Subject: Spraying drone for our field crews

Our crews spray rice terraces and small orchards that tractors can't enter. We run the machines and pay for every repair ourselves. Please design a battery-driven multirotor drone that carries 10 litres (10 kg) of spray. We'd take 300 a year.

It must use the packs we own: 44.4 V, 16 Ah, 155 x 195 x 70 mm, 4 kg, with a 250 A anti-spark plug. Fully loaded it should hover for 10 minutes on one pack, drawing about 3,450 W. On a fresh pack, full throttle should lift at least 1.7 times the loaded weight, for gusts on the terraces.

In use it may be 2.0 m wide over the propellers. For the road, one person must pack it without tools into 1.9 x 1.1 x 0.7 m. Ready to fill, with its pack, it may weigh 20 kg. It lands on 60 mm stubble, sometimes hard: allow for twice its loaded weight on the feet.

It should cover a 4 m swath and empty the tank within 5 minutes through our standard 110-degree flat-fan tips, size 015. The filling hole must be at least 70 mm across, and reachable with the pack in place. Everything gets wet with pesticide, fertiliser and rain.

Crashes will happen. A crew should be able to change a broken arm in the field in 30 minutes with hex keys. Use ISO metric screws, and make the parts that break often cheap.

We aim at 6,000 dollars a machine without the pack.

We understand that you have machining, sheet metal, routing, printing and assembly in house, and suppliers for castings, extrusions, plastics, rubber, composites, coatings and electronics.

## Design

**1. What the rotors must lift**

My opening budget is 15.2 kg ready to fill. The pieces add up to about 17.6 kg, so I size for 27.6 kg loaded: 27.6 x 9.81 / 4 = 68 N a rotor in hover. I expect 130 N a rotor at full throttle, and check the arms at 145 N.

Landing at twice the loaded weight puts 135 N on each of four feet.

**2. Four large rotors**

Ideal hover power falls as propeller diameter grows. A 558 mm propeller would need 27 % more than a 708 mm one (708 / 558), and 3,450 W has no room for that. I choose 708 mm propellers on a 1,520 mm diagonal. They span about 1,783 mm over the discs and leave 367 mm between neighbours.

Six rotors could survive a motor failure. With the same motor, though, two more sets of windings, magnets and controllers add 1.3 kg, and there are half as many again to break and buy. The price and repair bills decide for four. Losing one rotor therefore brings the machine down. So the flight controller is set to hold it under a low ceiling above each terrace and inside a fence, set back from paths, houses and the crew by as far as it can fall at full speed. Before release both must be tested over empty ground.

**3. Direct-drive motors**

- Hover asks 2.6 N m at 2,900 rpm; the motor is rated at 3.3 N m.
- Full throttle asks 5.4 N m against a peak of 5.7, for seconds only.
- The bought stator is 109 x 14 mm, at 100 rpm a volt. A gearbox would add wear and a seal for no gain.
- Two sealed 6901 bearings, 14 mm apart, carry a 12 mm hardened shaft. Its collar takes thrust from the bell.
- The bell has a closed top against spray. Air enters through the base.

**4. Propellers as cheap spares**

Each is one piece of PA6-GF30, injection-moulded. Four a machine makes 1,200 a year, which pays for two moulds and serves the price.

The hub is 11 mm thick. The roots are deepened against bending and cored by two grooves beside a 4 mm rib, because a solid root would mould with voids. Drive pins stand at radius 11.5 mm for one hand and 16 mm for the other, so a propeller seats only on its own motors.

**5. Fold two arms, not four**

Unfolded, the machine is too wide for the 1.1 m load space. Its fixed diagonal is only 1,704 mm over the motor mounts, so two arms can stay rigid. Folding the other two by 123.5 degrees leaves about 0.91 m across, with the blades turned to their stowed angle. Four hinges would double the cost and play for length we don't need.

Each hinge is a milled fork and tongue with two 8 mm pins, 64 mm apart. One is the pivot; the other is a ball-lock pin on a lanyard, drawn by hand.

- Bending: 145 N x 441 mm = 64 N m.
- Over 45.4 mm between cheek centres and two pins: 704 N each, or 14 MPa in shear.
- The folding arms' rotors turn so that their reaction holds the arms open.
- Disc springs and friction washers hold a folded arm with 3.8 N m, about 9 N at the motor, which is too little for rough roads. Six hook-and-loop straps are to come in the box, but aren't in the model yet: one binds each folded arm to the arm that it rests on, and one steadies each rotor's blades, which have no clip.

**6. Stiff arms and plates**

Tubes of 40 x 37 mm sit in aluminium seats between two 2.5 mm plates, 48 mm apart. At the seat's mouth 145 N x 550 mm = 80 N m; over 1,683 mm3 that is 47 MPa.

These tubes and plates are carbon-epoxy. Phenolic laminate is cheaper and saws and routes easily, but at 7 GPa an arm would rise about 16 mm under hover thrust, too soft for steady flight control. Carbon-epoxy tube, at 100 GPa along its length, rises about 1 mm. It needs diamond-coated cutters and dust extraction. Anodising on the aluminium and epoxy on the cut edges part the two, as carbon corrodes bare aluminium in the wet. Legs, skids and masts carry no rotor and are phenolic.

**7. Tank and battery between the legs**

The tank hangs centrally, so the trim hardly changes as it empties. The pack lies on top, held by two straps and padded lips. Two side tanks would need a balancing line and a second filler.

The tank is rotation-moulded HDPE with a 3 mm wall. At 300 a year its mould costs far less than a blow mould. The lower sides slope in to a flat floor with a central sump, so the last film must be tilted or rinsed out. The 78 mm filler leans 45 degrees forward on a ridge that keeps spills off the pack.

**8. Spraying wide and fast enough**

A 015 tip passes about 0.6 L/min at 3 bar. Two tips would need over 8 minutes; four need 4.2. They hang under the motor mounts, about 1.16 m apart across the flight line. A dowel and cross bolt set each fan's direction.

Liquid runs through a strainer and a 12 mm hose to a 5 L/min diaphragm pump, then by 8 mm hoses through a flow meter and manifold to drip valves.

**9. Landing gear**

Four legs splay 18 degrees onto two 20 x 17 mm skids with rubber feet. The drain cock, the lowest fitting, stays 70 mm above the floor. With 135 N at a skid's end, 154 mm from the tee, the tube sees 135 x 154 / 375 = 55 MPa.

**10. Power and signals**

- The pack's plug is the hard isolator. Two copper bars, 18 x 2.28 mm, carry 240 A at 5.9 A/mm2 to a central power board.
- Leads run inside the arms to a potted controller under each motor. At a fold they leave through grommets and hang in a loop below the joint, clear of its closing faces.
- Hoses run under the arms in clips.
- Two satellite antennas stand on masts, 476 mm apart.
- Each motor branch has an 80 A fuse soldered to the power board, as the pack could burn a shorted lead. Before release the fuse must be tested to clear a short before the lead burns and to carry the controller's full 80 A for seconds, as a false trip would cost a rotor. A blown one is a workshop repair until the board carries bolted fuses that a hex key can change.

**Making**

- Milled 6061-T6: forks, tongues, motor mounts, leg sockets, side posts. The cutter sets the corner radius of the mounts' pockets. The canopy catches are milled from acetal.
- Turned: motor bases, bells, shafts, sleeves, retainers, spacers, nozzle stems, tank necks and caps.
- Sawn extrusion: arm seats, then bored, slit and tapped, and clamp caps, then drilled.
- Laser-cut: battery tray and mount covers (both bent), outriggers, propeller plates, bus bars, outlet plate.
- Vacuum-formed ASA, 1.6 mm: canopy and belly shell. Forming tools suit 300 a year and need drafted sides. The spines are formed from strip.
- Injection-moulded: propellers, tees, tank clamps, mast feet, domes and their bases.
- Routed plates; sawn and drilled tubes; die-cut seals and pads; pressed rubber feet; an etched, soldered and varnished power board.
- Bought: magnetics, controllers, bearings, pump, meter, nozzles, avionics, fuses, pins, plugs, straps, screws.

**Assembly**

1. Build the motors, then the arms with hinges, mounts, controllers and nozzles.
2. Build the skids with legs and tank clamps.
3. Fit sockets, seats, board and bus bars to the lower plate.
4. Slide in the arms, plug, key and clamp them, then close the upper plate.
5. Add avionics, belly shell, masts and landing gear.
6. Hang the equipped tank, plug it in and lay the hoses.
7. Fit canopy and propellers; the battery goes in last.

To change an arm, lift the canopy, unplug the leads and free the hose. Holes in the upper plate reach the pinch screws, and a belly drain hole reaches the key screw. The tube then slides out with the plates in place.

**Check against the brief**

| Target | Verdict |
|---|---|
| 10 litres, 10 kg | By volume a little over 10 litres below the filler's lip; to be tested with water |
| The crews' own packs | The 155 mm side fits between the lips, 158 mm apart, and squeezes their 2 mm pads. Lifted level over the 18 mm lips, though, the pack reaches 408 mm above the floor and the status lamp hangs to 404 mm, so the lips must be lower or tilting the pack out be tried. Whether it can give 240 A for seconds is still to be asked |
| 10 min hover | Likely missed at constant full weight: the automatic landing is set to 18 % left, and 710 Wh x 0.82 / 3,450 W = 10.1 min, but the next row points to a higher draw. Landing with 20 % left would miss: 710 Wh x 0.8 / 3,450 W = 9.9 min. Even 18 % fails above 3,490 W, so larger propellers or less mass must bring the draw down, and a full-weight hover on a used pack must then confirm it. Spraying lightens the load |
| 3,450 W | Probably exceeded, and to be tested; 4 x 2.6 N m x 304 rad/s = 3,160 W at the shafts. At 90 % through motors and controllers, a good figure, that draws 3,510 W, before the pump's 60 W |
| 1.7 times weight | 4 x 130 / 270 = 1.9 on a fresh pack; to be tested. A sagging pack gives less |
| 2.0 m in use | Met, about 1.78 m |
| 1.9 x 1.1 x 0.7 m, no tools | Met, about 1.70 x 0.91 x 0.59 m, with the blades turned in, and held there once the straps are added |
| 20 kg | About 17.6 kg estimated; to be weighed |
| 60 mm stubble | Met standing, 70 mm; the legs' give in a hard landing to be tested |
| Hard landing | 55 MPa in the skid; skids, tees and legs to be tested |
| 4 m swath | To be tested |
| Empty in 5 min | 4.2 min at 3 bar; pump pressure to be tested |
| 70 mm filler | Met, 78 mm, at the nose and clear of the pack |
| Chemicals and rain | Bay with foam seals and drain holes, varnished board, potted controllers; to be tested |
| Arm change in 30 min | To be tested; missed if a crash also blows the arm's fuse, which sends the machine to the workshop. That stays open until bolted fuses replace the soldered ones |
| ISO metric screws | Met, M3 to M6 to ISO 4762, 7380 and 7379 |
| 6,000 dollars | Not costed, nor are the spares that break often; both need a priced parts list before release. Four rotors, two hinges, moulded propellers, formed shells and the rotation-moulded tank serve it; the carbon-epoxy works against it |

Before any flight the propellers need a spin test.

design.py (build123d, millimetres) builds the pieces and their assembly, and ends with product, the parts list, where each made piece names the folder of its shop programs. Its other words: bodies: what moves as one, the first standing still; joins: how the copies of a body hold; joints: a tree, each at 0 in the pose drawn; stops: copies that meet at the end of a range; cables: drawn only; order: each copy with the way it comes from, and how far; show: about six seconds of the product at work; carries: the load of its use; yearly: how many are made in a year; spec: the ratings, loads, sizes and flows of such a product; drives: what moves each axis; tools: tool points with their payload; balances: it walks, flies, swims or balances. Part 1 of 4:

FILE: design.py
"""Crop-spraying quadcopter, 10 litres: four direct-drive rotors, two folding arms, tank and battery slung between the legs."""

import math
from functools import cache

from build123d import *


# ---------------------------------------------------------------- layout (the nose is -x
ROTOR_R = 760
ARM_Z = 460  # arm axes above the floor
ARM_ANGLES = (45, 135, 225, 315)
FOLDING = (1, 3)  # the arms that fold
TUBE_D, TUBE_ID = 40, 37  # bore
SLIP, LEAD_IN = 0.1, 0.5  # play of a bonded or clamped seat, and the chamfer at its mouth
PITCH = {3: 0.5, 4: 0.7, 5: 0.8, 6: 1.0, 8: 1.25}
CLEAR = {3: 3.4, 4: 4.5, 5: 5.5, 6: 6.6}
KEY_HOLE = {3: 3.1, 4: 4.1}  # for a screw or dowel that clocks a piece
DOWEL_SEAT = {3: 2.98, 4: 3.98}  # reamed small, for a press fit on an ISO 2338 m6 dowel
TANK_CLEAR, WASHER_T = {4: 5.5, 5: 6.5}, 1  # holes over the tank's inserts take up the scatter of its moulding

# ---------------------------------------------------------------- centre frame
PLATE_T, BAY = 2.5, 24  # the plates lie BAY above and below the arm axes
DECK = BAY + PLATE_T
PLATE_CORNER, PLATE_CORNER_W, PLATE_SIDE, PLATE_END = 214, 64, 189, 158
HATCH, HATCH_R = 128, 34
UPPER_WINDOW, UPPER_WINDOWS = (42, 44), [(x, y) for x in (-55, 55) for y in (-140, 140)]
LOWER_WINDOWS = [((0, 122), (52, 64)), ((0, -122), (52, 64)), ((-116, 0), (44, 96)), ((0, 0), (88, 132))]
WINDOW_R = 10
SEAT_IN, SEAT_L, SEAT_OD, SEAT_LIP = 154, 56, 46, 2
SEAT_MID, TUBE_IN = SEAT_IN + SEAT_L / 2, SEAT_IN + SEAT_LIP  # the tube stops on the seat's lip
SEAT_FOOT_W, SEAT_FEET = 8, [(u, v) for u in (-21, 21) for v in (-18, 18)]
SEAT_EAR, SEAT_EAR_UP, SEAT_EAR_DOWN, SLIT = 31.5, 6, 9, 2
SEAT_PINCH = [(-13, -27), (13, -27)]
CROSS_HOLE = 4.2
SEAT_THREAD, SPACER_THREAD, CATCH_THREAD = 8.8, 9, 13
SPACER_D, SPACERS = 8, [(150, 0), (0, 80), (-80, 0), (0, -80)]
POST_Y, POST_W, POST_NOSE = 181, 12, 212
BELLY_GAP, BELLY_SPACER_D, BELLY_PILOT_D = 16, 12.7, 9  # the pilot passes the shell, so that the screws clamp metal on metal
MAST_SPACERS, TAIL_SPACER = [(-90, 138), (-90, 160), (-50, 160)], (90, 160)
OUTRIGGER_SPACERS, TAIL_SPACERS = ([(x, side * y) for side in (1, -1) for x, y in points] for points in (MAST_SPACERS, [TAIL_SPACER]))
BELLY_SPACERS = OUTRIGGER_SPACERS + TAIL_SPACERS
BOARD_APOTHEM, BOARD_T, BOARD_LIFT = 60, 2.4, 10
BOARD_HOLES = [(x, y) for x in (-50, 50) for y in (-19, 19)]
BOARD_Z = BOARD_LIFT - BAY
BOARD_TOP = BOARD_Z + BOARD_T
ARM_SOCKET_R, ARM_SOCKET_L, ARM_PIN_R, ARM_POLES = 44, 18, 46, 7.2  # Amass XT60
FUSE_R, FUSE = 35, (12, 7, 5)  # one inboard of each arm's socket
BOARD_PADS = dict(pump=(14, -48), five=(-50, 0), twelve=(8, 50), sensor=(-17, -17), gauge=(-17, -26))
TERMINAL_X, TERMINAL, TERMINAL_PINS, TERMINAL_PITCH, TERMINAL_HOLE, TERMINAL_THREAD = 37, (13, 13, 10), 5, 2.54, 1.5, 9  # press-fit power terminals
BUS_Y, BUS_W, BUS_T, BUS_Z = 16, 18, 2.28, BOARD_TOP + TERMINAL[2]  # 41 mm2 of copper: 5.9 A a mm2 at 240 A
BUS_BARS = [(0, BUS_Y), (0, -BUS_Y)]  # plus, minus
SENSOR_X, SENSOR, SENSOR_WINDOW, SENSOR_SCREWS = 92, (20, 40, 38), (20.4, 10.4), 14  # round the plus bar
INLET_X, INLET_SCREWS, INLET_POST_D, INLET_H, PLUG_H = 132, 34, 16, 26, 28
INLET_BODY, INLET_WINDOW = (22, 56), (26, 60)
MODULES = dict(flight=(-116, 0), receiver=(116, 38), spray=(116, -38), satellite=(0, 118))
LARGE_MODULE, SMALL_MODULE, PAD, PAD_T = (50, 60, 16), (46, 38, 13), (40, 30), 3

# ---------------------------------------------------------------- shells
SHELL_WALL = 1.6
NECK_R = 292
SEAM_X, SEAM_HALF, SEAM_R, SEAM_DEPTH, SEAM_GAP = 26, 178, 2.5, 1.5, 2
ROOF_H, ROOF_R_NOSE, ROOF_R_TAIL = 78, 580, 355
BELLY_H = DECK + BELLY_GAP + SHELL_WALL
SHOULDER_W, SHOULDER_H, SKIRT, SKIRT_DRAFT = 13, 22, 14, 0.06
FLANK = [(0.15, 0.05), (0.5, 0.3), (0.76, 0.66), (0.99, 1)]  # shoulder to roof edge: share of the way in, share of the way up
STATIONS = [  # nose to tail: rim x, y, and the roof edge's x, y
    (-221, 0, -208, 0), (-221, 42, -208, 38), (-220, 82, -206, 70), (-214, 114, -202, 95), (-212, 142, -196, 114), (-214, 169, -188, 129),
    (-222, 191, -178, 140), (-234, 211, -167, 149), (-231, 231, -156, 155), (-211, 234, -144, 160), (-191, 222, -132, 164),
    (-168, 214, -118, 169), (-138, 208, -101, 174), (-100, 211, -77, 181), (-50, 216, -42, 187), (5, 218, 5, 194),
    (58, 217, 52, 196), (103, 213, 90, 192), (139, 211, 117, 187), (168, 214, 136, 182),
    (191, 222, 149, 177), (211, 234, 159, 172), (231, 231, 168, 168), (234, 211, 177, 162), (222, 191, 186, 154),
    (212, 168, 194, 141), (209, 140, 198, 120), (211, 102, 200, 92), (215, 53, 204, 50), (218, 0, 207, 0)]
CANOPY_RIM_Z, BELLY_RIM_Z, SEAL_T, SEAL_W, SEAL_LIP = 2, 0.75, 4, 8, 0.5  # the rims lie above and below the arm axes, and squeeze the foam 31 %
SPINE_W, SPINE_T, SPINE_GLUE = 55, 2, 0.1  # a bonded strip that stiffens the roof and stands out past the nose
SPINE_NOSE_ANGLE, SPINE_TAIL_ANGLE = 24.4, 32.2
SPINE_LAND, SPINE_TAB_R, SPINE_TAB_ANGLE, SPINE_TAB = 7, 5, 55, 10  # the finger tab at the nose
CATCH_W, CATCH_H, CATCH_IN, CATCH_OUT = 42, 28, 218.5, 231
CATCH_SCREW_Z, CATCH_BOSS_D = -8, 9
CATCH_PEG_X, CATCH_PEG_Z, CATCH_PEG_D, CATCH_PEG_L = 14, 8, 5, 5
AERIAL_X, AERIAL_Y, AERIAL_TIP, AERIAL_D, AERIAL_DROOP = 182, 105, 222, 6, 35
LAMP_X, HARNESS_Y, HARNESS_D, GROMMET, GROMMET_HOLE = 180, 124, 16, (-18, 147), 8
LEG_SLOT_Y, LEG_SLOT, WEEP_D = 125, (42, 29), 4.5
BOOT_T, BOOT_LAP, BOOT_GRIP = 1.5, 6, 0.6  # flat seals under the belly, round the legs and the power inlet
NECK_SEAL_R, NECK_SEAL_T = 277, 6  # foam collars on the arms, inside the necks

# ---------------------------------------------------------------- satellite antennas
DOME_X, DOME_Y, DOME_D = -127, 238, 66
DOME_SKIRT, DOME_DRAFT, DOME_EDGE_R, DOME_BEND, DOME_WALL, DOME_FLOOR = 9, 3, 12, 63, 2.2, 2
GATE_FLAT = 0.6  # on the dome base's rim: the gate's vestige stands clear of the dome, and the glue fills the gap
MAST_D, MAST_ID, MAST_L, MAST_SOCKET = 16, 14, 142, 20
EARS, EAR_R = [(-30, -21), (30, -21)], 6.5
FOOT_SCREWS = [*EARS, (0, 17)]  # the third lies under the dome
FOOT_T, FOOT_PILOT, OUTRIGGER_T, COAX_HOLE = 3, 12, 6.35, 8
MAST_TOP = FOOT_T + MAST_L

# ---------------------------------------------------------------- folding joint
HINGE_R, CHEEK_R, LUG_Y, LUG_R, LUG_BLEND = 319, 26, 32, 9, 6.5
FORK_GAP, FORK_H, TONGUE_FRONT, TONGUE_BACK = 40.8, 50, 16, 10  # the cheeks clear the folding tube wherever it lies on its spigot
FORK_WALL_X = -TONGUE_BACK - 0.05  # the rotor's reaction holds the tongue on this wall
SPIGOT_D, SPIGOT_L, SPIGOT_BORE, SPIGOT_SCREW, SPIGOT_FLOOR = 36.7, 46, 28, 34, 2
PIN_D, PIN_PLAY, BUSH_D, BUSH_L = 8, 0.04, 10, 12
PIVOT_L, PIVOT_THREAD = 55, 11  # ISO 7379 shoulder screw 8 x 55, M6
SPRING_H = PIVOT_L - FORK_H  # five disc springs, 6.25 high when free, press with 970 N
FRICTION, FRICTION_SEAT_D = (16, BUSH_D + SLIP, 1), 20  # two washers hold the folded arm with 3.8 N m, 9 N at the motor
FRICTION_GLUE = 0.08  # room for a washer's bond line and the hard coats
FRICTION_Z = FORK_GAP / 2 - FRICTION[2] - FRICTION_GLUE
LOCK_HEAD_D, LOCK_HEAD_H = 16, 18
LOCK_TIP, LOCK_BALL_D, LOCK_BALL_OUT = 8, 3, 0.75  # ball-lock pin 8 x 50
FORK_LEAD_X, TONGUE_LEAD_X, LEAD_HOLE, LEAD_LOOP = -18.5, 36, 12, 50  # the leads pass under the joint, clear of its closing faces
FOLD, STOW = 123.5, -30  # the motor mount comes to rest on a pad on the next arm; the blades are first turned clear of the mast
REST_R, REST_L, REST_T, REST_ANGLE = 475, 30, 2, 60

# ---------------------------------------------------------------- motor mount
MOUNT_HALF, MOUNT_W, CLAMP_W, BOX_IN = 92, 70, 64, -50
MOUNT_TOP, MOUNT_SPLIT, MOUNT_WALL, MOUNT_ROOF, FLANGE_TOP, MOUNT_THREAD = 23, 0.5, 2, 3, 13, 8
TUBE_END, POCKET_IN, POCKET_NOTCH, POCKET_R, CABLE_BORE = -40, -35, 9.5, 4.2, 34
CLAMP_SCREWS = [(x, y) for x in (-82, -49) for y in (-27, 27)]
CAP_OD, CAP_FLANGE, MOUNT_PIN_X, MOUNT_PIN_Z = 45, 4.5, -54, 16.6  # a dowel in the mount clocks it on the tube
CAP_HEEL = (2, 0.8)  # ribs along the flanges' edges land on the mount as the cap grips, and keep the flanges square to their screws
COVER_T, COVER_BEND_R, COVER_TAB_W, COVER_TAB_H, COVER_TAB_R = 2.28, 2.5, 40, 21, 12
COVER_SCREWS = [(x, y) for x in (-30, 86) for y in (-29, 29)]
LEAD_R, LEAD_ANGLE, LEAD_SLOT = 48, 20, (24, 10)  # the slot lets the motor's plug through
ESC_X, ESC, ESC_SCREWS = 4, (54, 54, 14), [(-18, -16), (24, 16)]
PHASE_PLUG, PHASE_Y, PHASE_Z, PHASE_POLES = (11, 21.5, 8.2), -16, 4, 6.5  # Amass MR60
NOZZLE_X, STEM_L, STEM_D, STEM_FLANGE_D, STEM_SOCKET, STEM_THREAD = 62, 74, 10, 25, 14, 12
STEM_PIN_R, STEM_PIN_DEPTH, NOZZLE_TURN = 9, 4, 45  # a dowel turns the stem into the line of flight
NOZZLE_W, NOZZLE_H, NOZZLE_INLET = 18, 36, (-26, -24)  # the inlet: across and down from the body's top
HOSE_D, SUCTION_D, CLIP_DROP, CLIPS, BELLY_CLIP = 8, 12, 8, (450, 600), (205, 13)
PUSH_IN = {HOSE_D: 18, SUCTION_D: 22}  # how deep a hose goes into its port

# ---------------------------------------------------------------- motor, from the mount's top face
MOTOR_D, SHAFT_D = 119, 12
BEARING_OD, BEARING_W, BEARING_RACE, BEARING_SPAN = 24, 6, 15.8, 14  # 6901
PILOT_H, TOWER_D, LIP_D, LIP_T, SLEEVE_D = 1.5, 29, 20.5, 1.5, 15.5
BEARING_TOP, PILOT_SEAT = 2 * BEARING_W + BEARING_SPAN - PILOT_H, PILOT_H + 0.2
BASE_D, BASE_T, SPOKE_H, SPOKE_W, CARRIER_WALL, CARRIER_STEP = 112, 2.5, 7, 10, 2, 1.5
MOTOR_PCD, VENT_W, VENT_ANGLE = 50, 8, 56
STATOR_D, STATOR_ID, STACK_Z, STACK_H, SLOTS, YOKE, TOOTH_W, SHOE = 109, 82, 10, 14, 36, 3, 3.4, 1.5
COIL_W, COIL_OVER = 7.2, 3.5
RING_ID, RING_Z, RING_TOP, MAGNETS, MAGNET, AIR_GAP = 115, 5, 30, 42, (7, 16), 0.5
BELL_T, BELL_SPIGOT, BELL_BOSS_D, BELL_TOP, BELL_HUB_D, BELL_HUB_Z = 2, 4, 40, 36, 38, 28
SHAFT_HEAD_D, SHAFT_HEAD_T, SHAFT_SHORT, SHAFT_THREAD, RETAINER_T, PRESS = 16, 2, 0.6, 12, 2, 0.03

# ---------------------------------------------------------------- propeller, 28 x 16 inch: 68 N in hover at 2900 rpm, 130 N at full throttle
PROP_LEAD, CAMBER, HUB_D, HUB_T, HUB_PCD, PROP_PLATE_T = 406, 0.04, 40, 11, 26, 2.28
HUB_FOOT, HUB_DRAFT, CORE_DRAFT = 2.4, 1, 2  # the hub's seat lies HUB_FOOT below the mould's parting
CROWN, CROWN_R = 6.4, 82  # deepens the root against bending; it has fallen to half at CROWN_R, and runs out into the blade
CONING = {1: 3, -1: 1}  # the blades rise, so that their centrifugal pull balances their thrust; less where the wide edge is pitched up
GROOVE_RIB, GROOVE_R = 4, 2  # two grooves core each root out from below, on either side of a rib
GROOVE = [  # radius, width, and the wall above it; it passes between the hub's screws, and runs out at both ends
    (8, 2.6, 11.5), (9, 2.6, 3.5), (12.5, 3, 3.5), (15, 9, 3.3), (30, 8.5, 3.3), (48, 9, 3.3), (66, 11, 3.3), (84, 13, 3.3), (102, 12, 6.5)]
HUB_POCKET, HUB_POCKET_R, HUB_FLOOR = (11.5, 9), 13.5, 4  # cored from above, under the plate; the drive pins stand in their floors
HAND_PINS = {1: 11.5, -1: 16}  # each hand has its own radius of drive pins, and seats only on its own motors
BLADE_ROOT, BLADE_STEP, BLADE_T, TIP_T = 12, 18, 4.2, 2  # thicknesses
BLADE = [  # at even steps from the root: the nearly straight edge, the kinked edge
    (15, -15), (15, -15), (15, -15), (16.5, -18.5), (17, -27), (17, -35), (17, -39), (16.5, -38), (16, -36.5), (15.5, -35),
    (15, -33), (14.5, -31.5), (14, -30), (13, -28.5), (12, -26.5), (11.5, -25), (10.5, -23.5), (9.5, -22), (8.5, -21), (7.5, -19.5)]
PROP_R = BLADE_ROOT + BLADE_STEP * (len(BLADE) - 1)
BLADE_EDGE, TIP_R, TWIST_FROM, TWIST_FULL = 1, 10, 48, 120
TAPER_FROM = 246  # the blade is BLADE_T thick at least out to this radius, and so stays stiff against flutter
FOIL = [(0.04, 0.45), (0.14, 0.82), (0.32, 1), (0.55, 0.84), (0.8, 0.42)]  # share of the chord, share of the thickness

# ---------------------------------------------------------------- landing gear
GEAR_D, GEAR_ID = 20, 17  # bore
SKID_Y, SKID_L, LEG_X = 252, 454, 60
LEG_SPLAY = 18
SLEEVE_IN, SLEEVE_RIBS, SLEEVE_PITCH, SLEEVE_CREST, SLEEVE_ROOT, SLEEVE_GRIP = 120, 10, 12, 30, 23, 1
SKID_Z = SLEEVE_CREST / 2
TEE_D, TEE_BORE, TEE_L, TEE_TOP, TEE_FLOOR, TEE_BOLT = 24, 20.3, 26, 34, 12, 24
LEG_TOP = (ARM_Z - DECK - SKID_Z) / math.cos(math.radians(LEG_SPLAY))  # along the leg, from the skid to the lower plate
SOCKET_BLOCK, SOCKET_T, SOCKET_D, SOCKET_L, SOCKET_BOLT, SOCKET_VENT = (46, 34), 10, 24, 46, 34, 14
SOCKET_SCREWS = [(x, y) for x in (-17, 17) for y in (-11, 11)]
LEG_TOP_Y = SKID_Y - LEG_TOP * math.sin(math.radians(LEG_SPLAY))

# ---------------------------------------------------------------- tank, battery and spray system
LEDGE_Z, TANK_WALL, TANK_EDGE_R = 248, 3, 7
TANK_UPPER, TANK_UPPER_X, TANK_UPPER_H, TANK_UPPER_DRAFT = (410, 276, 72), -9, 52, 7
TANK_LOWER, TANK_LOWER_H, TANK_LOWER_DRAFT = (356, 212, 66), 68, 7
HOPPER_H, HOPPER_DRAFT = 34, 44
TANK_BOTTOM = -TANK_LOWER_H - HOPPER_H
SUMP_D, SUMP_H, SUMP_DRAFT = 104, 18, 34
FILLER_X, FILLER_Z, FILLER_TILT = -168, 70, 45  # the whole bore looks out past the nose, and its lip lies above a full tank
RIDGE_H, RIDGE_FOOT_X, RIDGE_DRAFT, RIDGE_R = 110, -100, 12, 10  # carries the filler, and keeps spills off the battery
FILLER_D, OUTLET_D, NECK_PITCH, NECK_H = 90, 56, 3, 20
NECK_WALL, NECK_PILOT_WALL, NECK_FLANGE, NECK_FLANGE_T, NECK_RELIEF = 6, 2, 4, 3, 5
LID_RIM, LID_WALL, LID_DEPTH, GASKET_T, GASKET_SQUEEZED, VENT_D = 4.5, 2.5, 17, 2, 1.7, 6
OUTLET_PLATE_D, OUTLET_PLATE_T, OUTLET_BORE = 52, 3, 44  # the outlet cap is a union nut over this plate
SEALING_T, SEALING_SQUEEZED = 1.5, 1.2  # washers under the outlet's fittings
TAB_Y, TAB_W, TAB_T, TAB_RIB, TAB_TIP = 121, 21, 4, 2.5, 8
COLLAR_D, COLLAR_BORE, COLLAR_DROP, COLLAR_EAR, COLLAR_EAR_W, COLLAR_BOLT = 27, 20.02, 22, 26, 10, (19.5, -14)
COLLAR_KEY_Z, COLLAR_KEY_GRIP = -11, 26.9  # a bolt through the leg sets the clamp's height and turn
COLLAR_UP = (LEDGE_Z - SKID_Z) / math.cos(math.radians(LEG_SPLAY))  # along the leg
TAB_REACH = SKID_Y - (LEDGE_Z - SKID_Z) * math.tan(math.radians(LEG_SPLAY)) - TAB_Y
INSERT_D, INSERT_L, INSERT_HOLE = {4: 8, 5: 9}, 8, 10  # wider than the holes over them, so that no screw draws its insert out
INSERT_CORE, INSERT_BORE, INSERT_DRILLED = {4: 7, 5: 8}, {4: 7.6, 5: 8.5}, INSERT_L + 0.5  # moulded small, and drilled 0.4 and 0.5 under the knurl
TRAY, TRAY_T, TRAY_SCREWS = (154, 228), 1.9, [(x, y) for x in (-70, 70) for y in (-106, 106)]
TRAY_WINDOWS = [((0, 0), (134, 84)), ((0, 93), (40, 26)), ((0, -93), (40, 26))]  # between the pads, and between the straps
TRAY_BEND_R, TRAY_LIP_W, TRAY_LIP_H, TRAY_LIP_R = 2, 150, 18, 6  # the lips hold the battery fore and aft
BATTERY, BATTERY_PAD_Y = (155, 195, 70), 60
BATTERY_LEAD_Y = 87  # the leads leave the pack's corners, with slack to draw the plug
LIP_PAD, LIP_PAD_T = (12, TRAY_LIP_W - 2 * TRAY_LIP_R), 2  # keeps the pack off the lips, and is squeezed by a quarter
STRAP_X, STRAP_W, STRAP_T, CHANNEL = 40, 20, 1.5, (24, 3)
PORT_DROP, ELBOW_X, PROBE_X = 38, -8, 14
ELBOW_DROP, ELBOW_PORT, COCK_Y, COCK_D = 18, 34, -22, 12
PUMP_X, PUMP_PORT, PUMP_SCREWS = 96, 42, [(x, y) for x in (-18, 18) for y in (-34, 34)]
METER_X, METER_PORT, METER_SCREWS = -70, 30, [(-22, -10), (-22, 10)]
MANIFOLD_X, MANIFOLD_PORT, MANIFOLD_PITCH, MANIFOLD_SCREWS = -122, 25, 9, [(0, -34), (0, 34)]
MANIFOLD_IN, MANIFOLD_OUT = 46, 24  # below the tank
RADAR_X, RADAR, RADAR_SCREWS = -195, (28, 42, 16), [(0, -27), (0, 27)]
LUG_T = 3
BOTTOM_INSERTS = [(at + x, y) for at, screws in ((PUMP_X, PUMP_SCREWS), (METER_X, METER_SCREWS), (MANIFOLD_X, MANIFOLD_SCREWS)) for x, y in screws]
RADAR_INSERTS = [(RADAR_X + x, y) for x, y in RADAR_SCREWS]
LEDGE_INSERTS = [(x, y) for y in (TAB_Y, -TAB_Y) for x in (-LEG_X, LEG_X)]

ON_FLOOR, HANGING = (Align.CENTER, Align.CENTER, Align.MIN), (Align.CENTER, Align.CENTER, Align.MAX)
UP, DOWN, ACROSS = (0, 0, 1), (0, 0, -1), (0, 1, 0)


# ================================================================ shared features
def polar(radius, angle):
    return radius * math.cos(math.radians(angle)), radius * math.sin(math.radians(angle))


def square_of(pcd):
    """Four holes on the diagonals of a pitch circle."""
    return [polar(pcd / 2, a) for a in ARM_ANGLES]


def on_arms(points):
    """Points given along and across an arm, on all four arms."""
    return [tuple(Vector(u, v).rotate(Axis.Z, a))[:2] for a in ARM_ANGLES for u, v in points]


def rod(at, way, d, length, mode=Mode.ADD):
    with Locations(Plane(at, z_dir=way)):
        Cylinder(d / 2, length, align=ON_FLOOR, mode=mode)


def drill(at, way, d, depth):
    rod(at, way, d, depth, Mode.SUBTRACT)


def lead_in(at, way, d):
    with Locations(Plane(at, z_dir=way)):
        Cone(d / 2 + LEAD_IN, d / 2, LEAD_IN, align=ON_FLOOR, mode=Mode.SUBTRACT)


def tap(at, way, size, depth):
    """A blind tapped hole, drilled three pitches deeper."""
    drill(at, way, size, depth)
    drill(at, way, size - PITCH[size], depth + 3 * PITCH[size])


def turned(outline):
    """A piece of revolution about z from its (radius, height) outline."""
    with BuildPart() as piece:
        with BuildSketch(Plane.XZ):
            Polygon(*outline, align=None)
        revolve(axis=Axis.Z)
    return piece.part


def ring(outer, inner, height, edge=0.0):
    with BuildPart() as piece:
        Cylinder(outer / 2, height, align=ON_FLOOR)
        Cylinder(inner / 2, height, align=ON_FLOOR, mode=Mode.SUBTRACT)
        if edge:
            chamfer(piece.edges().filter_by(GeomType.CIRCLE), edge)
    return piece.part


def tube(outer, inner, length, holes):
    with BuildPart() as piece:
        with BuildSketch(Plane.YZ):
            Circle(outer / 2)
            Circle(inner / 2, mode=Mode.SUBTRACT)
        extrude(amount=length)
        for x, way, d, both in holes:
            drill(Vector(x, 0, 0) - Vector(way) * (outer / 2), way, d, outer if both else outer / 4)
    return piece.part


def round_corners(sketch, test, radius):
    fillet([v for v in sketch.vertices() if test(v)], radius)


# ================================================================ shells
def roof(x):
    radius = ROOF_R_NOSE if x < SEAM_X else ROOF_R_TAIL
    return ROOF_H - radius + math.sqrt(radius**2 - (x - SEAM_X) ** 2)


def belly_floor(x):
    return BELLY_H


def rim_normals():
    """The inward direction at each station of the rim."""
    rim = [Vector(x, y) for x, y, _, _ in STATIONS]
    rim = [Vector(rim[1].X, -rim[1].Y), *rim, Vector(rim[-2].X, -rim[-2].Y)]
    along = [(c - b).normalized() + (b - a).normalized() for a, b, c in zip(rim, rim[1:], rim[2:])]
    return [Vector(t.Y, -t.X).normalized() for t in along]


def mirrored_loop(half):
    """The closed smooth curve through points from nose to tail and their mirror images."""
    side = Edge.make_spline(half, [Vector(0, half[1].Y), Vector(0, -half[-2].Y)], parameters=list(range(len(half))), scale=False)
    return Wire([side, side.mirror(Plane.XZ)])


def shell_frames(height):
    """One frame a station: skirt, round shoulder, hollow flank, and on past the roof edge."""
    frames = []
    for (x, y, a, b), inward in zip(STATIONS, rim_normals()):
        rim, edge, up = Vector(x, y), Vector(a, b), Vector(UP)
        shoulder = SHOULDER_W * math.tanh((edge - rim).length / 2 / SHOULDER_W)
        foot = rim + inward * shoulder
        frame = [rim + inward * (SKIRT_DRAFT * z) + up * z for z in (-SKIRT, -3, 8)] + [rim + inward * (0.55 * shoulder) + up * 18.5]
        frame += [foot + (edge - foot) * s + up * (SHOULDER_H + (height(a) - SHOULDER_H) * h) for s, h in FLANK]
        frame += [edge * 0.96 + up * (height(a * 0.96) + 6), edge * 0.93 + up * ((height(a * 0.93) + height(SEAM_X)) / 2 + 9), edge * 0.9 + up * (height(SEAM_X) + 12)]
        frames.append([frame[0], *[p + (q - p) * t for p, q in zip(frame, frame[1:]) for t in (0.25, 0.75)][1:-1], frame[-1]])
    return frames


@cache
def shell_body(height, wall):
    """The solid under a shell's skin, or under its inner face; it runs on below the rim and closes the necks."""
    frames = shell_frames(height)
    flipped = lambda frame: [Vector(p.X, -p.Y, p.Z) for p in frame]
    frames, last, loops = [flipped(frames[1]), *frames, flipped(frames[-2])], len(frames[0]) - 1, []
    way = lambda a, b: (b - a).normalized() if (b - a).length else Vector()
    for j in range(last + 1):
        half = []
        for before, frame, after in zip(frames, frames[1:], frames[2:]):
            p = frame[j]
            normal = (way(before[j], p) + way(p, after[j])).cross(way(frame[max(j - 1, 0)], p) + way(p, frame[min(j + 1, last)]))
            half.append(p + (Vector(normal.X, normal.Y) if j in (0, last) else normal).normalized() * wall)
        loops.append(mirrored_loop(half))
    with BuildPart() as sky:
        with BuildSketch(Plane.XZ):
            if height is roof:
                with BuildLine():
                    ends = [(x, ROOF_H - r + math.sqrt((r - wall) ** 2 - (x - SEAM_X) ** 2)) for x, r in ((-260, ROOF_R_NOSE), (260, ROOF_R_TAIL))]
                    for end in ends:
                        TangentArc((SEAM_X, ROOF_H - wall), end, tangent=(end[0], 0))
                    Polyline(ends[0], (-260, 200), (260, 200), ends[1])
                make_face()
            else:
                with Locations((0, BELLY_H - wall)):
                    Rectangle(520, 150, align=(Align.CENTER, Align.MIN))
        extrude(amount=260, both=True)
        if height is roof:  # the seam is a sunk bead
            with BuildSketch(Plane((SEAM_X, 0, ROOF_H - SEAM_DEPTH + SEAM_R), (0, 1, 0), (1, 0, 0))):
                SlotCenterToCenter(2 * SEAM_HALF, 2 * (SEAM_R + wall))
                split(bisect_by=Plane.XZ, keep=Keep.BOTTOM)
            revolve(axis=Axis((SEAM_X, 0, ROOF_H - SEAM_DEPTH + SEAM_R), (0, 1, 0)))
    return Solid.make_loft(loops) - sky.part


def trim_necks():
    with PolarLocations(NECK_R - 0.5, 4, ARM_ANGLES[0]):
        Box(100, 100, 200, align=(Align.MIN, Align.CENTER, Align.CENTER), mode=Mode.SUBTRACT)


def trimmed_shell(height, rim):
    with BuildPart() as shell:
        add(shell_body(height, 0))
        split(bisect_by=Plane.XY.offset(rim))
        trim_necks()
        add(shell_body(height, SHELL_WALL), mode=Mode.SUBTRACT)
    return shell.part


CANOPY_HOLES = [((x, s * CATCH_IN, CATCH_PEG_Z), (0, -s, 0), CATCH_PEG_D + 0.3) for s in (1, -1) for x in (-CATCH_PEG_X, CATCH_PEG_X)]
BELLY_SIDE_HOLES = [((0, s * CATCH_IN, -CATCH_SCREW_Z), (0, -s, 0), CATCH_BOSS_D + 0.5) for s in (1, -1)]
BELLY_HOLES = [*((p, BELLY_PILOT_D + 0.5) for p in BELLY_SPACERS), *(((AERIAL_X, y), 6.5) for y in (AERIAL_Y, -AERIAL_Y)), ((LAMP_X, 0), 12.5),
               *(hole for s in (1, -1) for hole in (((0, s * HARNESS_Y), HARNESS_D + 0.5), ((GROMMET[0], s * GROMMET[1]), GROMMET_HOLE)))]
WEEPS = on_arms([(SEAT_MID, 0)])  # they drain the bay, and let a key onto the arms' key screws


def make_canopy():
    with BuildPart() as canopy:
        add(trimmed_shell(roof, CANOPY_RIM_Z))
        for at, way, d in CANOPY_HOLES:  # for the catches' pegs
            drill(at, way, d, 8)
    return canopy.part


def make_belly_shell():  # drawn floor up, as it is formed
    with BuildPart() as belly:
        add(trimmed_shell(belly_floor, BELLY_RIM_Z))
        with BuildSketch(Plane.XY.offset(BELLY_H + 1)):
            for at, d in [*BELLY_HOLES, *((p, WEEP_D) for p in WEEPS)]:
                with Locations(at):
                    Circle(d / 2)
            with GridLocations(2 * LEG_X, 2 * LEG_SLOT_Y, 2, 2):
                SlotOverall(*LEG_SLOT, rotation=90)
            with Locations((INLET_X, 0)):
                RectangleRounded(*INLET_WINDOW, 4)
        extrude(amount=-4, mode=Mode.SUBTRACT)
        for at, way, d in BELLY_SIDE_HOLES:
            drill(at, way, d, 8)
    return belly.part


def rim_seal(toward):
    """The length of seal between two necks, on the side that lies toward that direction."""
    rim = [Vector(x, y) - inward * SEAL_LIP for (x, y, _, _), inward in zip(STATIONS, rim_normals())]
    with BuildPart() as seal:
        extrude(Face(mirrored_loop(rim), [mirrored_loop([p + n * SEAL_W for p, n in zip(rim, rim_normals())])]), SEAL_T, dir=UP)
        with PolarLocations(NECK_SEAL_R, 4, ARM_ANGLES[0]):
            Box(100, 100, 20, align=(Align.MIN, Align.CENTER, Align.CENTER), mode=Mode.SUBTRACT)
            Box(100, TUBE_D, 20, mode=Mode.SUBTRACT)
    return max(seal.solids(), key=lambda s: s.center().dot(Vector(toward)))


def make_nose_seal():
    return rim_seal((-1, 0))


def make_tail_seal():
    return rim_seal((1, 0))


def make_side_seal():
    return rim_seal((0, 1))


def neck_seal(angle):
    """A collar cut to the outside of the neck at that angle, so that the shells' wall squeezes it; x points down."""
    across = Rot(0, 0, angle) * Pos(NECK_SEAL_R + NECK_SEAL_T + SEAL_LIP, 0, 0) * Rot(0, 90, 0)
    outline = []
    for height, side in ((roof, 1), (belly_floor, -1)):
        arch = (across.inverse() * shell_body(height, 0) & Pos(-TUBE_D / 2, 0) * Rectangle(TUBE_D, 2 * TUBE_D)).edges().sort_by(SortBy.LENGTH)[-1]
        outline += [Vector(side * p.X, p.Y) for p in (arch @ ((k + 0.5) / 12) for k in range(12))]
    with BuildPart() as seal:
        with BuildSketch():
            with BuildLine():
                Spline(sorted(outline, key=lambda p: math.atan2(p.Y, p.X)), periodic=True)
            make_face()
            Circle((TUBE_D - BOOT_GRIP) / 2, mode=Mode.SUBTRACT)
        extrude(amount=NECK_SEAL_T, dir=UP)
    return seal.part


def make_tail_neck_seal():
    return neck_seal(ARM_ANGLES[0])


def make_nose_neck_seal():
    return neck_seal(ARM_ANGLES[1])


def make_leg_seal():  # about the belly's slot, y outward
    r, cos = (SOCKET_D - BOOT_GRIP) / 2, math.cos(math.radians(LEG_SPLAY))
    leg = LEG_TOP_Y + (BELLY_H + BOOT_T / 2 - DECK) * math.tan(math.radians(LEG_SPLAY))
    with BuildPart() as seal:
        with BuildSketch():
            SlotOverall(*(size + 2 * BOOT_LAP for size in LEG_SLOT), rotation=90)
            with Locations((0, leg - LEG_SLOT_Y)):
                Ellipse(r, r / cos, mode=Mode.SUBTRACT)
        extrude(amount=BOOT_T)
    return seal.part


def make_inlet_seal():
    with BuildPart() as seal:
        with BuildSketch():
            RectangleRounded(*(size + 2 * BOOT_LAP for size in INLET_WINDOW), 4 + BOOT_LAP)
            RectangleRounded(*(size - BOOT_GRIP for size in INLET_BODY), 4, mode=Mode.SUBTRACT)
        extrude(amount=BOOT_T)
    return seal.part


def spine(radius, angle, tab):
    """A strip that lies on the roof from the seam along +x; its inner face starts at the origin."""
    with BuildPart() as strip:
        with BuildSketch(Plane.XZ):
            with BuildLine():
                sides = []
                for t in (0, SPINE_T):
                    line = JernArc((0, t), (1, 0), radius + SPINE_GLUE + t, -angle)
                    if tab:
                        line = PolarLine(line @ 1, SPINE_LAND, -angle)
                        line = JernArc(line @ 1, line % 1, SPINE_TAB_R + t, -SPINE_TAB_ANGLE)
                        line = PolarLine(line @ 1, SPINE_TAB, -angle - SPINE_TAB_ANGLE)
                    sides.append(line @ 1)
                Line(*sides)
                Line((0, 0), (0, SPINE_T))
            make_face()
        extrude(amount=SPINE_W / 2, both=True)
    return strip.part


def make_nose_spine():
    return spine(ROOF_R_NOSE, SPINE_NOSE_ANGLE, tab=True)


def make_tail_spine():
    return spine(ROOF_R_TAIL, SPINE_TAIL_ANGLE, tab=False)


def make_catch():  # its inner face is z = 0, the pegs point up
    with BuildPart() as catch:
        with BuildSketch():
            RectangleRounded(CATCH_W, CATCH_H, 4)
        extrude(amount=CATCH_IN - CATCH_OUT)
        rod((0, CATCH_SCREW_Z, 0), UP, CATCH_BOSS_D, CATCH_IN - POST_NOSE)
        for x in (-CATCH_PEG_X, CATCH_PEG_X):
            rod((x, CATCH_PEG_Z, 0), UP, CATCH_PEG_D, CATCH_PEG_L)
        with Locations((0, CATCH_SCREW_Z)):
            Hole(CLEAR[4] / 2)
    return catch.part


# ================================================================ centre frame
SEAT_HOLES, SEAT_KEYS = on_arms([(SEAT_MID + u, v) for u, v in SEAT_FEET]), on_arms([(SEAT_MID, 0)])
POSTS = [(0, POST_Y), (0, -POST_Y)]
SOCKET_HOLES = [(lx + x, s * LEG_TOP_Y + y) for s in (1, -1) for lx in (-LEG_X, LEG_X) for x, y in SOCKET_SCREWS]
INLET_HOLES = [(INLET_X, y) for y in (-INLET_SCREWS, INLET_SCREWS)]
SENSOR_HOLES = [(SENSOR_X, BUS_Y + y) for y in (-SENSOR_SCREWS, SENSOR_SCREWS)]
KEY_HOLES = on_arms([(SEAT_MID + u, v) for u, v in SEAT_PINCH])  # an arm is changed with the plates in place
UPPER_HOLES = {CLEAR[4]: SEAT_HOLES + SPACERS + POSTS + KEY_HOLES}
LOWER_HOLES = {CLEAR[4]: SEAT_HOLES + SEAT_KEYS + SPACERS + POSTS + SOCKET_HOLES + BELLY_SPACERS, CLEAR[3]: BOARD_HOLES + INLET_HOLES + SENSOR_HOLES}


def centre_plate(holes, windows):
    near, far = (Vector(PLATE_CORNER, s * PLATE_CORNER_W / 2).rotate(Axis.Z, 45) for s in (-1, 1))
    quarter = [(PLATE_END, 70), (near.X, near.Y), (far.X, far.Y), (20, PLATE_SIDE)]
    half = quarter + [(-x, y) for x, y in quarter[::-1]]
    with BuildPart() as plate:
        with BuildSketch() as outline:
            Polygon(*half, *[(x, -y) for x, y in half[::-1]], align=None)
            fillet(outline.vertices(), WINDOW_R)
            for at, size, radius in windows:
                with Locations(at):
                    RectangleRounded(*size, radius, mode=Mode.SUBTRACT)
            for d, points in holes.items():
                with Locations(*points):
                    Circle(d / 2, mode=Mode.SUBTRACT)
        extrude(amount=PLATE_T)
    return plate.part


def make_upper_plate():
    return centre_plate(UPPER_HOLES, [((0, 0), (HATCH, HATCH), HATCH_R), *((at, UPPER_WINDOW, WINDOW_R) for at in UPPER_WINDOWS)])


def make_lower_plate():
    return centre_plate(LOWER_HOLES, [*((at, size, WINDOW_R) for at, size in LOWER_WINDOWS), ((INLET_X, 0), (INLET_POST_D + 1, 2 * BUS_Y + INLET_POST_D + 1), INLET_POST_D / 2)])


def seat_section():
    with BuildSketch() as section:
        Circle(SEAT_OD / 2)
        with Locations(*{(v, 0) for _, v in SEAT_FEET}, (0, 0)):
            Rectangle(SEAT_FOOT_W, 2 * BAY)
        with Locations((-SEAT_EAR, -SEAT_EAR_DOWN)):
            Rectangle(SEAT_EAR, SEAT_EAR_UP + SEAT_EAR_DOWN, align=Align.MIN)
        Circle(TUBE_ID / 2, mode=Mode.SUBTRACT)
    return section.sketch


def make_arm_seat():
    with BuildPart() as seat:
        extrude(Plane.YZ * seat_section(), SEAT_L / 2, both=True)
        drill((SEAT_L / 2, 0, 0), (-1, 0, 0), TUBE_D + SLIP, SEAT_L - SEAT_LIP)
        Box(SEAT_L, SEAT_EAR, SLIT, align=(Align.CENTER, Align.MAX, Align.CENTER), mode=Mode.SUBTRACT)
        for u, v in SEAT_FEET:
            tap((u, v, BAY), DOWN, 4, SEAT_THREAD)
            tap((u, v, -BAY), UP, 4, SEAT_THREAD)
        for u, v in SEAT_PINCH:
            drill((u, v, 0), UP, CLEAR[4], SEAT_EAR_UP)
            drill((u, v, 0), DOWN, 4, SEAT_EAR_DOWN)
        drill((0, 0, 0), DOWN, 4, BAY)  # the key screw clocks the tube
        lead_in((SEAT_L / 2, 0, 0), (-1, 0, 0), TUBE_D + SLIP)
    return seat.part


def make_spacer():
    with BuildPart() as spacer:
        Cylinder(SPACER_D / 2, 2 * BAY, align=ON_FLOOR)
        chamfer(spacer.edges().filter_by(GeomType.CIRCLE), 0.4)
        tap((0, 0, 0), UP, 4, SPACER_THREAD)
        tap((0, 0, 2 * BAY), DOWN, 4, SPACER_THREAD)
    return spacer.part


BELLY_SPACER = [(BELLY_PILOT_D / 2, -SHELL_WALL), (BELLY_PILOT_D / 2, 0), (BELLY_SPACER_D / 2, 0), (BELLY_SPACER_D / 2, BELLY_GAP - 0.4), (BELLY_SPACER_D / 2 - 0.4, BELLY_GAP)]


def make_belly_spacer():  # M4 right through
    return turned([(2, -SHELL_WALL), *BELLY_SPACER, (2, BELLY_GAP)])


def make_side_post():
    with BuildPart() as post:
        with BuildSketch(Plane.YZ) as side:
            Rectangle(POST_W, 2 * BAY)
            with Locations((0, CATCH_SCREW_Z)):
                Rectangle(POST_NOSE - POST_Y, POST_W, align=(Align.MIN, Align.CENTER))
            round_corners(side, lambda v: abs(v.X - POST_W / 2) < 0.01 and abs(v.Y) < BAY - 1, 5)
        extrude(amount=POST_W / 2, both=True)
        tap((0, 0, BAY), DOWN, 4, SPACER_THREAD)
        tap((0, 0, -BAY), UP, 4, SPACER_THREAD)
        tap((0, POST_NOSE - POST_Y, CATCH_SCREW_Z), (0, -1, 0), 4, CATCH_THREAD)
    return post.part


def make_power_board():
    with BuildPart() as board:
        with BuildSketch():
            RegularPolygon(BOARD_APOTHEM, 8, major_radius=False, rotation=22.5)
            with Locations(*BOARD_HOLES):
                Circle(1.6, mode=Mode.SUBTRACT)
            with Locations(*on_arms([(ARM_PIN_R, s * ARM_POLES / 2) for s in (1, -1)])):
                Circle(2.7 / 2, mode=Mode.SUBTRACT)
            with Locations((TERMINAL_X, 0)), Locations(*BUS_BARS), GridLocations(TERMINAL_PITCH, TERMINAL_PITCH, TERMINAL_PINS, TERMINAL_PINS):
                Circle(TERMINAL_HOLE / 2, mode=Mode.SUBTRACT)
        extrude(amount=BOARD_T)
    return board.part


def make_bus_bar():  # from the inlet's post to the board's terminal; insulated by its coat, bare under the screws
    with BuildPart() as bar:
        with BuildSketch():
            with Locations(((TERMINAL_X + INLET_X) / 2, 0)):
                SlotCenterToCenter(INLET_X - TERMINAL_X, BUS_W)
            with Locations((TERMINAL_X, 0), (INLET_X, 0)):
                Circle(CLEAR[6] / 2, mode=Mode.SUBTRACT)
        extrude(amount=BUS_T)
    return bar.part


ARM_END = ROTOR_R + TUBE_END
FOLD_START = HINGE_R + TONGUE_FRONT
SEAT_HOLE = (SEAT_MID - TUBE_IN, UP, KEY_HOLE[4], False)
FIXED_TUBE = (ARM_END - TUBE_IN, [SEAT_HOLE, (ROTOR_R + MOUNT_PIN_X - TUBE_IN, DOWN, KEY_HOLE[4], False)])
STUB_TUBE = (NECK_R - TUBE_IN, [SEAT_HOLE, (NECK_R - SPIGOT_SCREW - TUBE_IN, UP, KEY_HOLE[4], False)])
FOLDING_TUBE = (ARM_END - FOLD_START, [(TONGUE_LEAD_X - TONGUE_FRONT, UP, LEAD_HOLE, False), (SPIGOT_SCREW, UP, KEY_HOLE[4], False), (ROTOR_R + MOUNT_PIN_X - FOLD_START, DOWN, KEY_HOLE[4], False)])


def make_fixed_tube():
    return tube(TUBE_D, TUBE_ID, *FIXED_TUBE)


def make_stub_tube():
    return tube(TUBE_D, TUBE_ID, *STUB_TUBE)


def make_folding_tube():
    return tube(TUBE_D, TUBE_ID, *FOLDING_TUBE)


def spigot(x, way, face, lead_x):
    """The end of a hinge half that is bonded and screwed in a tube. Its bore stops short of the closing face, and the leads leave it downward."""
    with Locations(Plane((x, 0, 0), z_dir=(way, 0, 0))):
        add(turned([(0, 0), (SPIGOT_D / 2, 0), (SPIGOT_D / 2, SPIGOT_L - 0.8), (SPIGOT_D / 2 - 0.8, SPIGOT_L), (0, SPIGOT_L)]))
    drill((x + way * SPIGOT_L, 0, 0), (-way, 0, 0), SPIGOT_BORE, SPIGOT_L + abs(x - face) - SPIGOT_FLOOR)
    drill((x + way * SPIGOT_SCREW, 0, -TUBE_D / 2), UP, 4, TUBE_D / 4)
    drill((lead_x, 0, 0), DOWN, LEAD_HOLE, FORK_H)

def make_fork():
    with BuildPart() as fork:
        with BuildSketch() as plan:
            Circle(CHEEK_R)
            SlotCenterToCenter(2 * LUG_Y, 2 * LUG_R, rotation=90)
            Rectangle(HINGE_R - NECK_R, TUBE_D, align=(Align.MAX, Align.CENTER))
            round_corners(plan, lambda v: abs(math.hypot(v.X, v.Y) - CHEEK_R) < 0.01 and abs(v.Y) > 1, LUG_BLEND)
        extrude(amount=FORK_H / 2, both=True)
        with Locations((FORK_WALL_X, 0, 0)):
            Box(4 * CHEEK_R, 4 * LUG_Y, FORK_GAP, align=(Align.MIN, Align.CENTER, Align.CENTER), mode=Mode.SUBTRACT)
        spigot(NECK_R - HINGE_R, -1, FORK_WALL_X, FORK_LEAD_X)
        with Locations((0, LUG_Y), (0, -LUG_Y)):  # both pins bear in both cheeks with their plain shanks
            Hole(PIN_D / 2)
        lead_in((0, LUG_Y, -FORK_H / 2), UP, PIN_D)
        lead_in((0, -LUG_Y, FORK_H / 2), DOWN, PIN_D)
    return fork.part


def make_tongue():
    with BuildPart() as tongue:
        with BuildSketch() as plan:
            Rectangle(TONGUE_FRONT, TUBE_D, align=(Align.MIN, Align.CENTER))
            SlotCenterToCenter(2 * LUG_Y, 2 * LUG_R, rotation=90)
            round_corners(plan, lambda v: abs(v.X - LUG_R) < 0.01 and abs(abs(v.Y) - TUBE_D / 2) < 0.01, LUG_BLEND)
            Polygon((-LUG_R, -LUG_Y), (-LUG_R, LUG_Y), (-TONGUE_BACK, TUBE_D / 2), (-TONGUE_BACK, -TUBE_D / 2), align=None)
        extrude(amount=TUBE_D / 2, both=True)
        spigot(TONGUE_FRONT, 1, -TONGUE_BACK, TONGUE_LEAD_X)
        with Locations((0, LUG_Y)):
            Hole(BUSH_D / 2)
        with Locations((0, -LUG_Y)):
            Hole(PIN_D / 2)
        for side in (1, -1):
            drill((0, LUG_Y, side * FRICTION_Z), (0, 0, side), FRICTION_SEAT_D, FRICTION[2])
            lead_in((0, LUG_Y, side * FRICTION_Z), (0, 0, -side), BUSH_D)
        lead_in((0, -LUG_Y, TUBE_D / 2), DOWN, PIN_D)
    return tongue.part


# ================================================================ motor mount
def mount_pocket():  # for the speed controller
    length, width = MOUNT_HALF - MOUNT_WALL - POCKET_IN, MOUNT_W - 2 * MOUNT_WALL
    with BuildSketch() as pocket:
        with Locations((POCKET_IN + length / 2, 0)):
            Rectangle(length, width - 2 * POCKET_NOTCH)
            Rectangle(length - 2 * POCKET_NOTCH, width)
        fillet(pocket.vertices(), POCKET_R)
    return pocket.sketch


def make_motor_mount():
    with BuildPart() as mount:
        with BuildSketch(Plane.XY.offset(MOUNT_SPLIT)):
            with Locations((BOX_IN, 0)):
                Rectangle(MOUNT_HALF - BOX_IN, MOUNT_W, align=(Align.MIN, Align.CENTER))
        extrude(amount=MOUNT_TOP - MOUNT_SPLIT)
        with BuildSketch(Plane.YZ.offset(-MOUNT_HALF)) as clamp:
            Circle(MOUNT_TOP - 0.3)
            Rectangle(CLAMP_W, 2 * FLANGE_TOP)
            split(bisect_by=Plane.XZ.offset(-MOUNT_SPLIT), keep=Keep.BOTTOM)
            round_corners(clamp, lambda v: abs(v.Y - FLANGE_TOP) < 0.01 and abs(v.X) < MOUNT_TOP, 6.5)
        extrude(amount=MOUNT_HALF + BOX_IN)
        drill((-MOUNT_HALF, 0, 0), (1, 0, 0), TUBE_D + SLIP, MOUNT_HALF + TUBE_END)
        drill((TUBE_END, 0, 0), (1, 0, 0), CABLE_BORE, POCKET_IN - TUBE_END)
        extrude(mount_pocket(), MOUNT_TOP - MOUNT_ROOF, mode=Mode.SUBTRACT)
        with BuildSketch(Plane.XY.offset(MOUNT_TOP)):
            Circle(LIP_D / 2)
            with PolarLocations(LEAD_R, 1, LEAD_ANGLE):
                SlotOverall(*LEAD_SLOT, rotation=90)
            with Locations(*square_of(MOTOR_PCD)):
                Circle(CLEAR[4] / 2)
        extrude(amount=-MOUNT_ROOF, mode=Mode.SUBTRACT)
        drill((0, 0, MOUNT_TOP), DOWN, TOWER_D + SLIP, PILOT_SEAT)
        lead_in((0, 0, MOUNT_TOP), DOWN, TOWER_D + SLIP)
        drill((MOUNT_PIN_X, 0, 0), UP, DOWEL_SEAT[4], MOUNT_TOP)
        for x, y in CLAMP_SCREWS:
            tap((x, y, MOUNT_SPLIT), UP, 4, MOUNT_THREAD)
        for x, y in COVER_SCREWS:
            tap((x, y, MOUNT_SPLIT), UP, 3, MOUNT_THREAD)
    return mount.part


def cap_section():
    with BuildSketch() as section:
        Circle(CAP_OD / 2)
        Rectangle(CLAMP_W, 2 * (MOUNT_SPLIT + CAP_FLANGE))
        Circle((TUBE_D + SLIP) / 2, mode=Mode.SUBTRACT)
        split(bisect_by=Plane.XZ.offset(MOUNT_SPLIT))
        with Locations((0, -MOUNT_SPLIT)), GridLocations(CLAMP_W - CAP_HEEL[0], 0, 2, 1):
            Rectangle(*CAP_HEEL, align=(Align.CENTER, Align.MIN))
    return section.sketch


def make_clamp_cap():
    with BuildPart() as cap:
        extrude(Plane.YZ.offset(-MOUNT_HALF) * cap_section(), MOUNT_HALF + TUBE_END, dir=(1, 0, 0))
        for x, y in CLAMP_SCREWS:
            drill((x, y, 0), DOWN, CLEAR[4], CAP_OD / 2)
    return cap.part


COVER_FLAT_X = TUBE_END + 0.3 + COVER_T + COVER_BEND_R  # where the bend begins
COVER_HOLES = {CLEAR[3]: COVER_SCREWS + ESC_SCREWS, CLEAR[5]: [(NOZZLE_X, 0)],
               KEY_HOLE[3]: [(NOZZLE_X + x, y) for turn in (NOZZLE_TURN, -NOZZLE_TURN) for x, y in [polar(STEM_PIN_R, turn)]]}


def cover_plan():
    with BuildSketch() as plan:
        with Locations((COVER_FLAT_X, 0)):
            Rectangle(MOUNT_HALF - COVER_FLAT_X, MOUNT_W, align=(Align.MIN, Align.CENTER))
        fillet(plan.vertices(), 1)
        for d, points in COVER_HOLES.items():
            with Locations(*points):
                Circle(d / 2, mode=Mode.SUBTRACT)
    return plan.sketch


def make_mount_cover():  # its top face is z = 0; the tab closes the tube's lower half
    with BuildPart() as cover:
        extrude(cover_plan(), -COVER_T)
        with BuildSketch(Plane.YZ.offset(COVER_FLAT_X)):
            Rectangle(COVER_TAB_W, COVER_T, align=(Align.CENTER, Align.MAX))
        revolve(axis=Axis((COVER_FLAT_X, 0, -COVER_T - COVER_BEND_R), (0, -1, 0)), revolution_arc=90)
        with BuildSketch(Plane.YZ.offset(COVER_FLAT_X - COVER_BEND_R)) as tab:
            with Locations((0, -COVER_T - COVER_BEND_R)):
                Rectangle(COVER_TAB_W, COVER_TAB_H - COVER_T - COVER_BEND_R, align=(Align.CENTER, Align.MAX))
            fillet(tab.vertices().group_by(Axis.Y)[0], COVER_TAB_R)
        extrude(amount=-COVER_T)
    return cover.part


STEM_END = -STEM_L - STEM_SOCKET
NOZZLE_STEM = [(0, STEM_END), (STEM_D / 2 - LEAD_IN, STEM_END), (STEM_D / 2, STEM_END + LEAD_IN), (STEM_D / 2, -12), (STEM_FLANGE_D / 2, -4), (STEM_FLANGE_D / 2, 0), (0, 0)]


def make_nozzle_stem():  # dowel and cross hole are drilled in one jig, and aim the nozzle
    with BuildPart() as stem:
        add(turned(NOZZLE_STEM))
        tap((0, 0, 0), DOWN, 5, STEM_THREAD)
        drill((STEM_PIN_R, 0, 0), DOWN, DOWEL_SEAT[3], 12)
        drill((0, -STEM_D, STEM_END + STEM_SOCKET / 2), ACROSS, KEY_HOLE[3], 2 * STEM_D)
    return stem.part


# ================================================================ motor
TOWER_TOP = BEARING_TOP + LIP_T
STACK_TOP = STACK_Z + STACK_H
CARRIER_R = (STATOR_ID - SLIP) / 2
BASE_OUTSIDE = [(TOWER_D / 2, -PILOT_H), (TOWER_D / 2, 0), (BASE_D / 2, 0), (BASE_D / 2, BASE_T), (CARRIER_R + CARRIER_STEP, BASE_T), (CARRIER_R + CARRIER_STEP, STACK_Z),
                (CARRIER_R, STACK_Z), (CARRIER_R, STACK_TOP - 0.5), (CARRIER_R - 0.5, STACK_TOP), (TOWER_D / 2, STACK_TOP), (TOWER_D / 2, TOWER_TOP)]
BASE_BORE = [(LIP_D / 2, TOWER_TOP), (LIP_D / 2, BEARING_TOP), (BEARING_OD / 2, BEARING_TOP), (BEARING_OD / 2, 0.4 - PILOT_H), (BEARING_OD / 2 + 0.4, -PILOT_H)]


def make_motor_base():
    with BuildPart() as base:
        add(turned(BASE_OUTSIDE + BASE_BORE))
        with BuildSketch(Plane.XY.offset(SPOKE_H)):
            Circle(CARRIER_R - CARRIER_WALL)
            Circle(TOWER_D / 2, mode=Mode.SUBTRACT)
        extrude(amount=TOWER_TOP, mode=Mode.SUBTRACT)
        with BuildSketch() as windows:
            Circle(CARRIER_R - CARRIER_WALL - 1)
            Circle(TOWER_D / 2 + 2, mode=Mode.SUBTRACT)
            for angle in ARM_ANGLES[:2]:
                Rectangle(BASE_D, SPOKE_W, rotation=angle, mode=Mode.SUBTRACT)
            fillet(windows.vertices().filter_by(lambda v: abs(v.Y) > 0.01), 4)
        extrude(amount=SPOKE_H, mode=Mode.SUBTRACT)
        with BuildSketch():
            for angle in ARM_ANGLES:
                SlotArc(Edge.make_circle(LEAD_R, start_angle=angle + 45 - VENT_ANGLE / 2, end_angle=angle + 45 + VENT_ANGLE / 2), VENT_W)
            with Locations(*square_of(MOTOR_PCD)):
                Circle(2)
        extrude(amount=SPOKE_H, mode=Mode.SUBTRACT)
    return base.part


BELL_SPIGOT_R = (RING_ID - SLIP) / 2
BELL_UNDERSIDE = [(SLEEVE_D / 2, BEARING_TOP), (SLEEVE_D / 2, BELL_HUB_Z), (BELL_HUB_D / 2, BELL_HUB_Z), (BELL_HUB_D / 2, RING_TOP), (BELL_SPIGOT_R - BELL_T, RING_TOP), (BELL_SPIGOT_R - BELL_T, RING_TOP - BELL_SPIGOT)]
BELL_RIM = [(BELL_SPIGOT_R - 0.5, RING_TOP - BELL_SPIGOT), (BELL_SPIGOT_R, RING_TOP - BELL_SPIGOT + 0.5), (BELL_SPIGOT_R, RING_TOP), (MOTOR_D / 2, RING_TOP)]
BELL_TOPSIDE = [(MOTOR_D / 2, RING_TOP + BELL_T - 1), (MOTOR_D / 2 - 1, RING_TOP + BELL_T), (BELL_BOSS_D / 2 + 3, RING_TOP + BELL_T), (BELL_BOSS_D / 2, RING_TOP + BELL_T + 3), (BELL_BOSS_D / 2, BELL_TOP)]


BELL_PIN_HOLES = [(side * r, 0) for r in HAND_PINS.values() for side in (1, -1)]


def make_motor_bell():  # balanced with its magnet ring by dabs of epoxy inside the rim
    with BuildPart() as bell:
        add(turned([(0, BEARING_TOP), *BELL_UNDERSIDE, *BELL_RIM, *BELL_TOPSIDE, (0, BELL_TOP)]))
        Hole((SHAFT_D - PRESS) / 2)
        lead_in((0, 0, BELL_TOP - SHAFT_HEAD_T), DOWN, SHAFT_D - PRESS)
        drill((0, 0, BELL_TOP), DOWN, SHAFT_HEAD_D + 0.2, SHAFT_HEAD_T)
        with Locations(*square_of(HUB_PCD)):
            Hole(2)
        with Locations(*BELL_PIN_HOLES):
            Hole(DOWEL_SEAT[3] / 2)
    return bell.part


SHAFT_FOOT, SHAFT_TOP = SHAFT_SHORT - PILOT_H, BELL_TOP + HUB_T + 3
SHAFT = [(0, SHAFT_FOOT), (SHAFT_D / 2 - 0.5, SHAFT_FOOT), (SHAFT_D / 2, SHAFT_FOOT + 0.5), (SHAFT_D / 2, BELL_TOP - SHAFT_HEAD_T), (SHAFT_HEAD_D / 2, BELL_TOP - SHAFT_HEAD_T),
         (SHAFT_HEAD_D / 2, BELL_TOP - 0.2), (SHAFT_D / 2, BELL_TOP - 0.2), (SHAFT_D / 2, SHAFT_TOP - 0.5), (SHAFT_D / 2 - 0.5, SHAFT_TOP), (0, SHAFT_TOP)]


def make_motor_shaft():  # its collar takes the thrust from the bell; its top centres the propeller
    with BuildPart() as shaft:
        add(turned(SHAFT))
        tap((0, 0, SHAFT_FOOT), UP, 5, SHAFT_THREAD)
    return shaft.part


OUTER_SLEEVE, INNER_SLEEVE = (BEARING_OD - SLIP, LIP_D, BEARING_SPAN), (SLEEVE_D, SHAFT_D + 0.2, BEARING_SPAN)
RETAINER = (SLEEVE_D, CLEAR[5], RETAINER_T)


def make_outer_sleeve():  # a motor's two sleeves are matched for length within 0.01
    return ring(*OUTER_SLEEVE)


def make_inner_sleeve():
    return ring(*INNER_SLEEVE)


def make_retainer():
    return ring(*RETAINER)
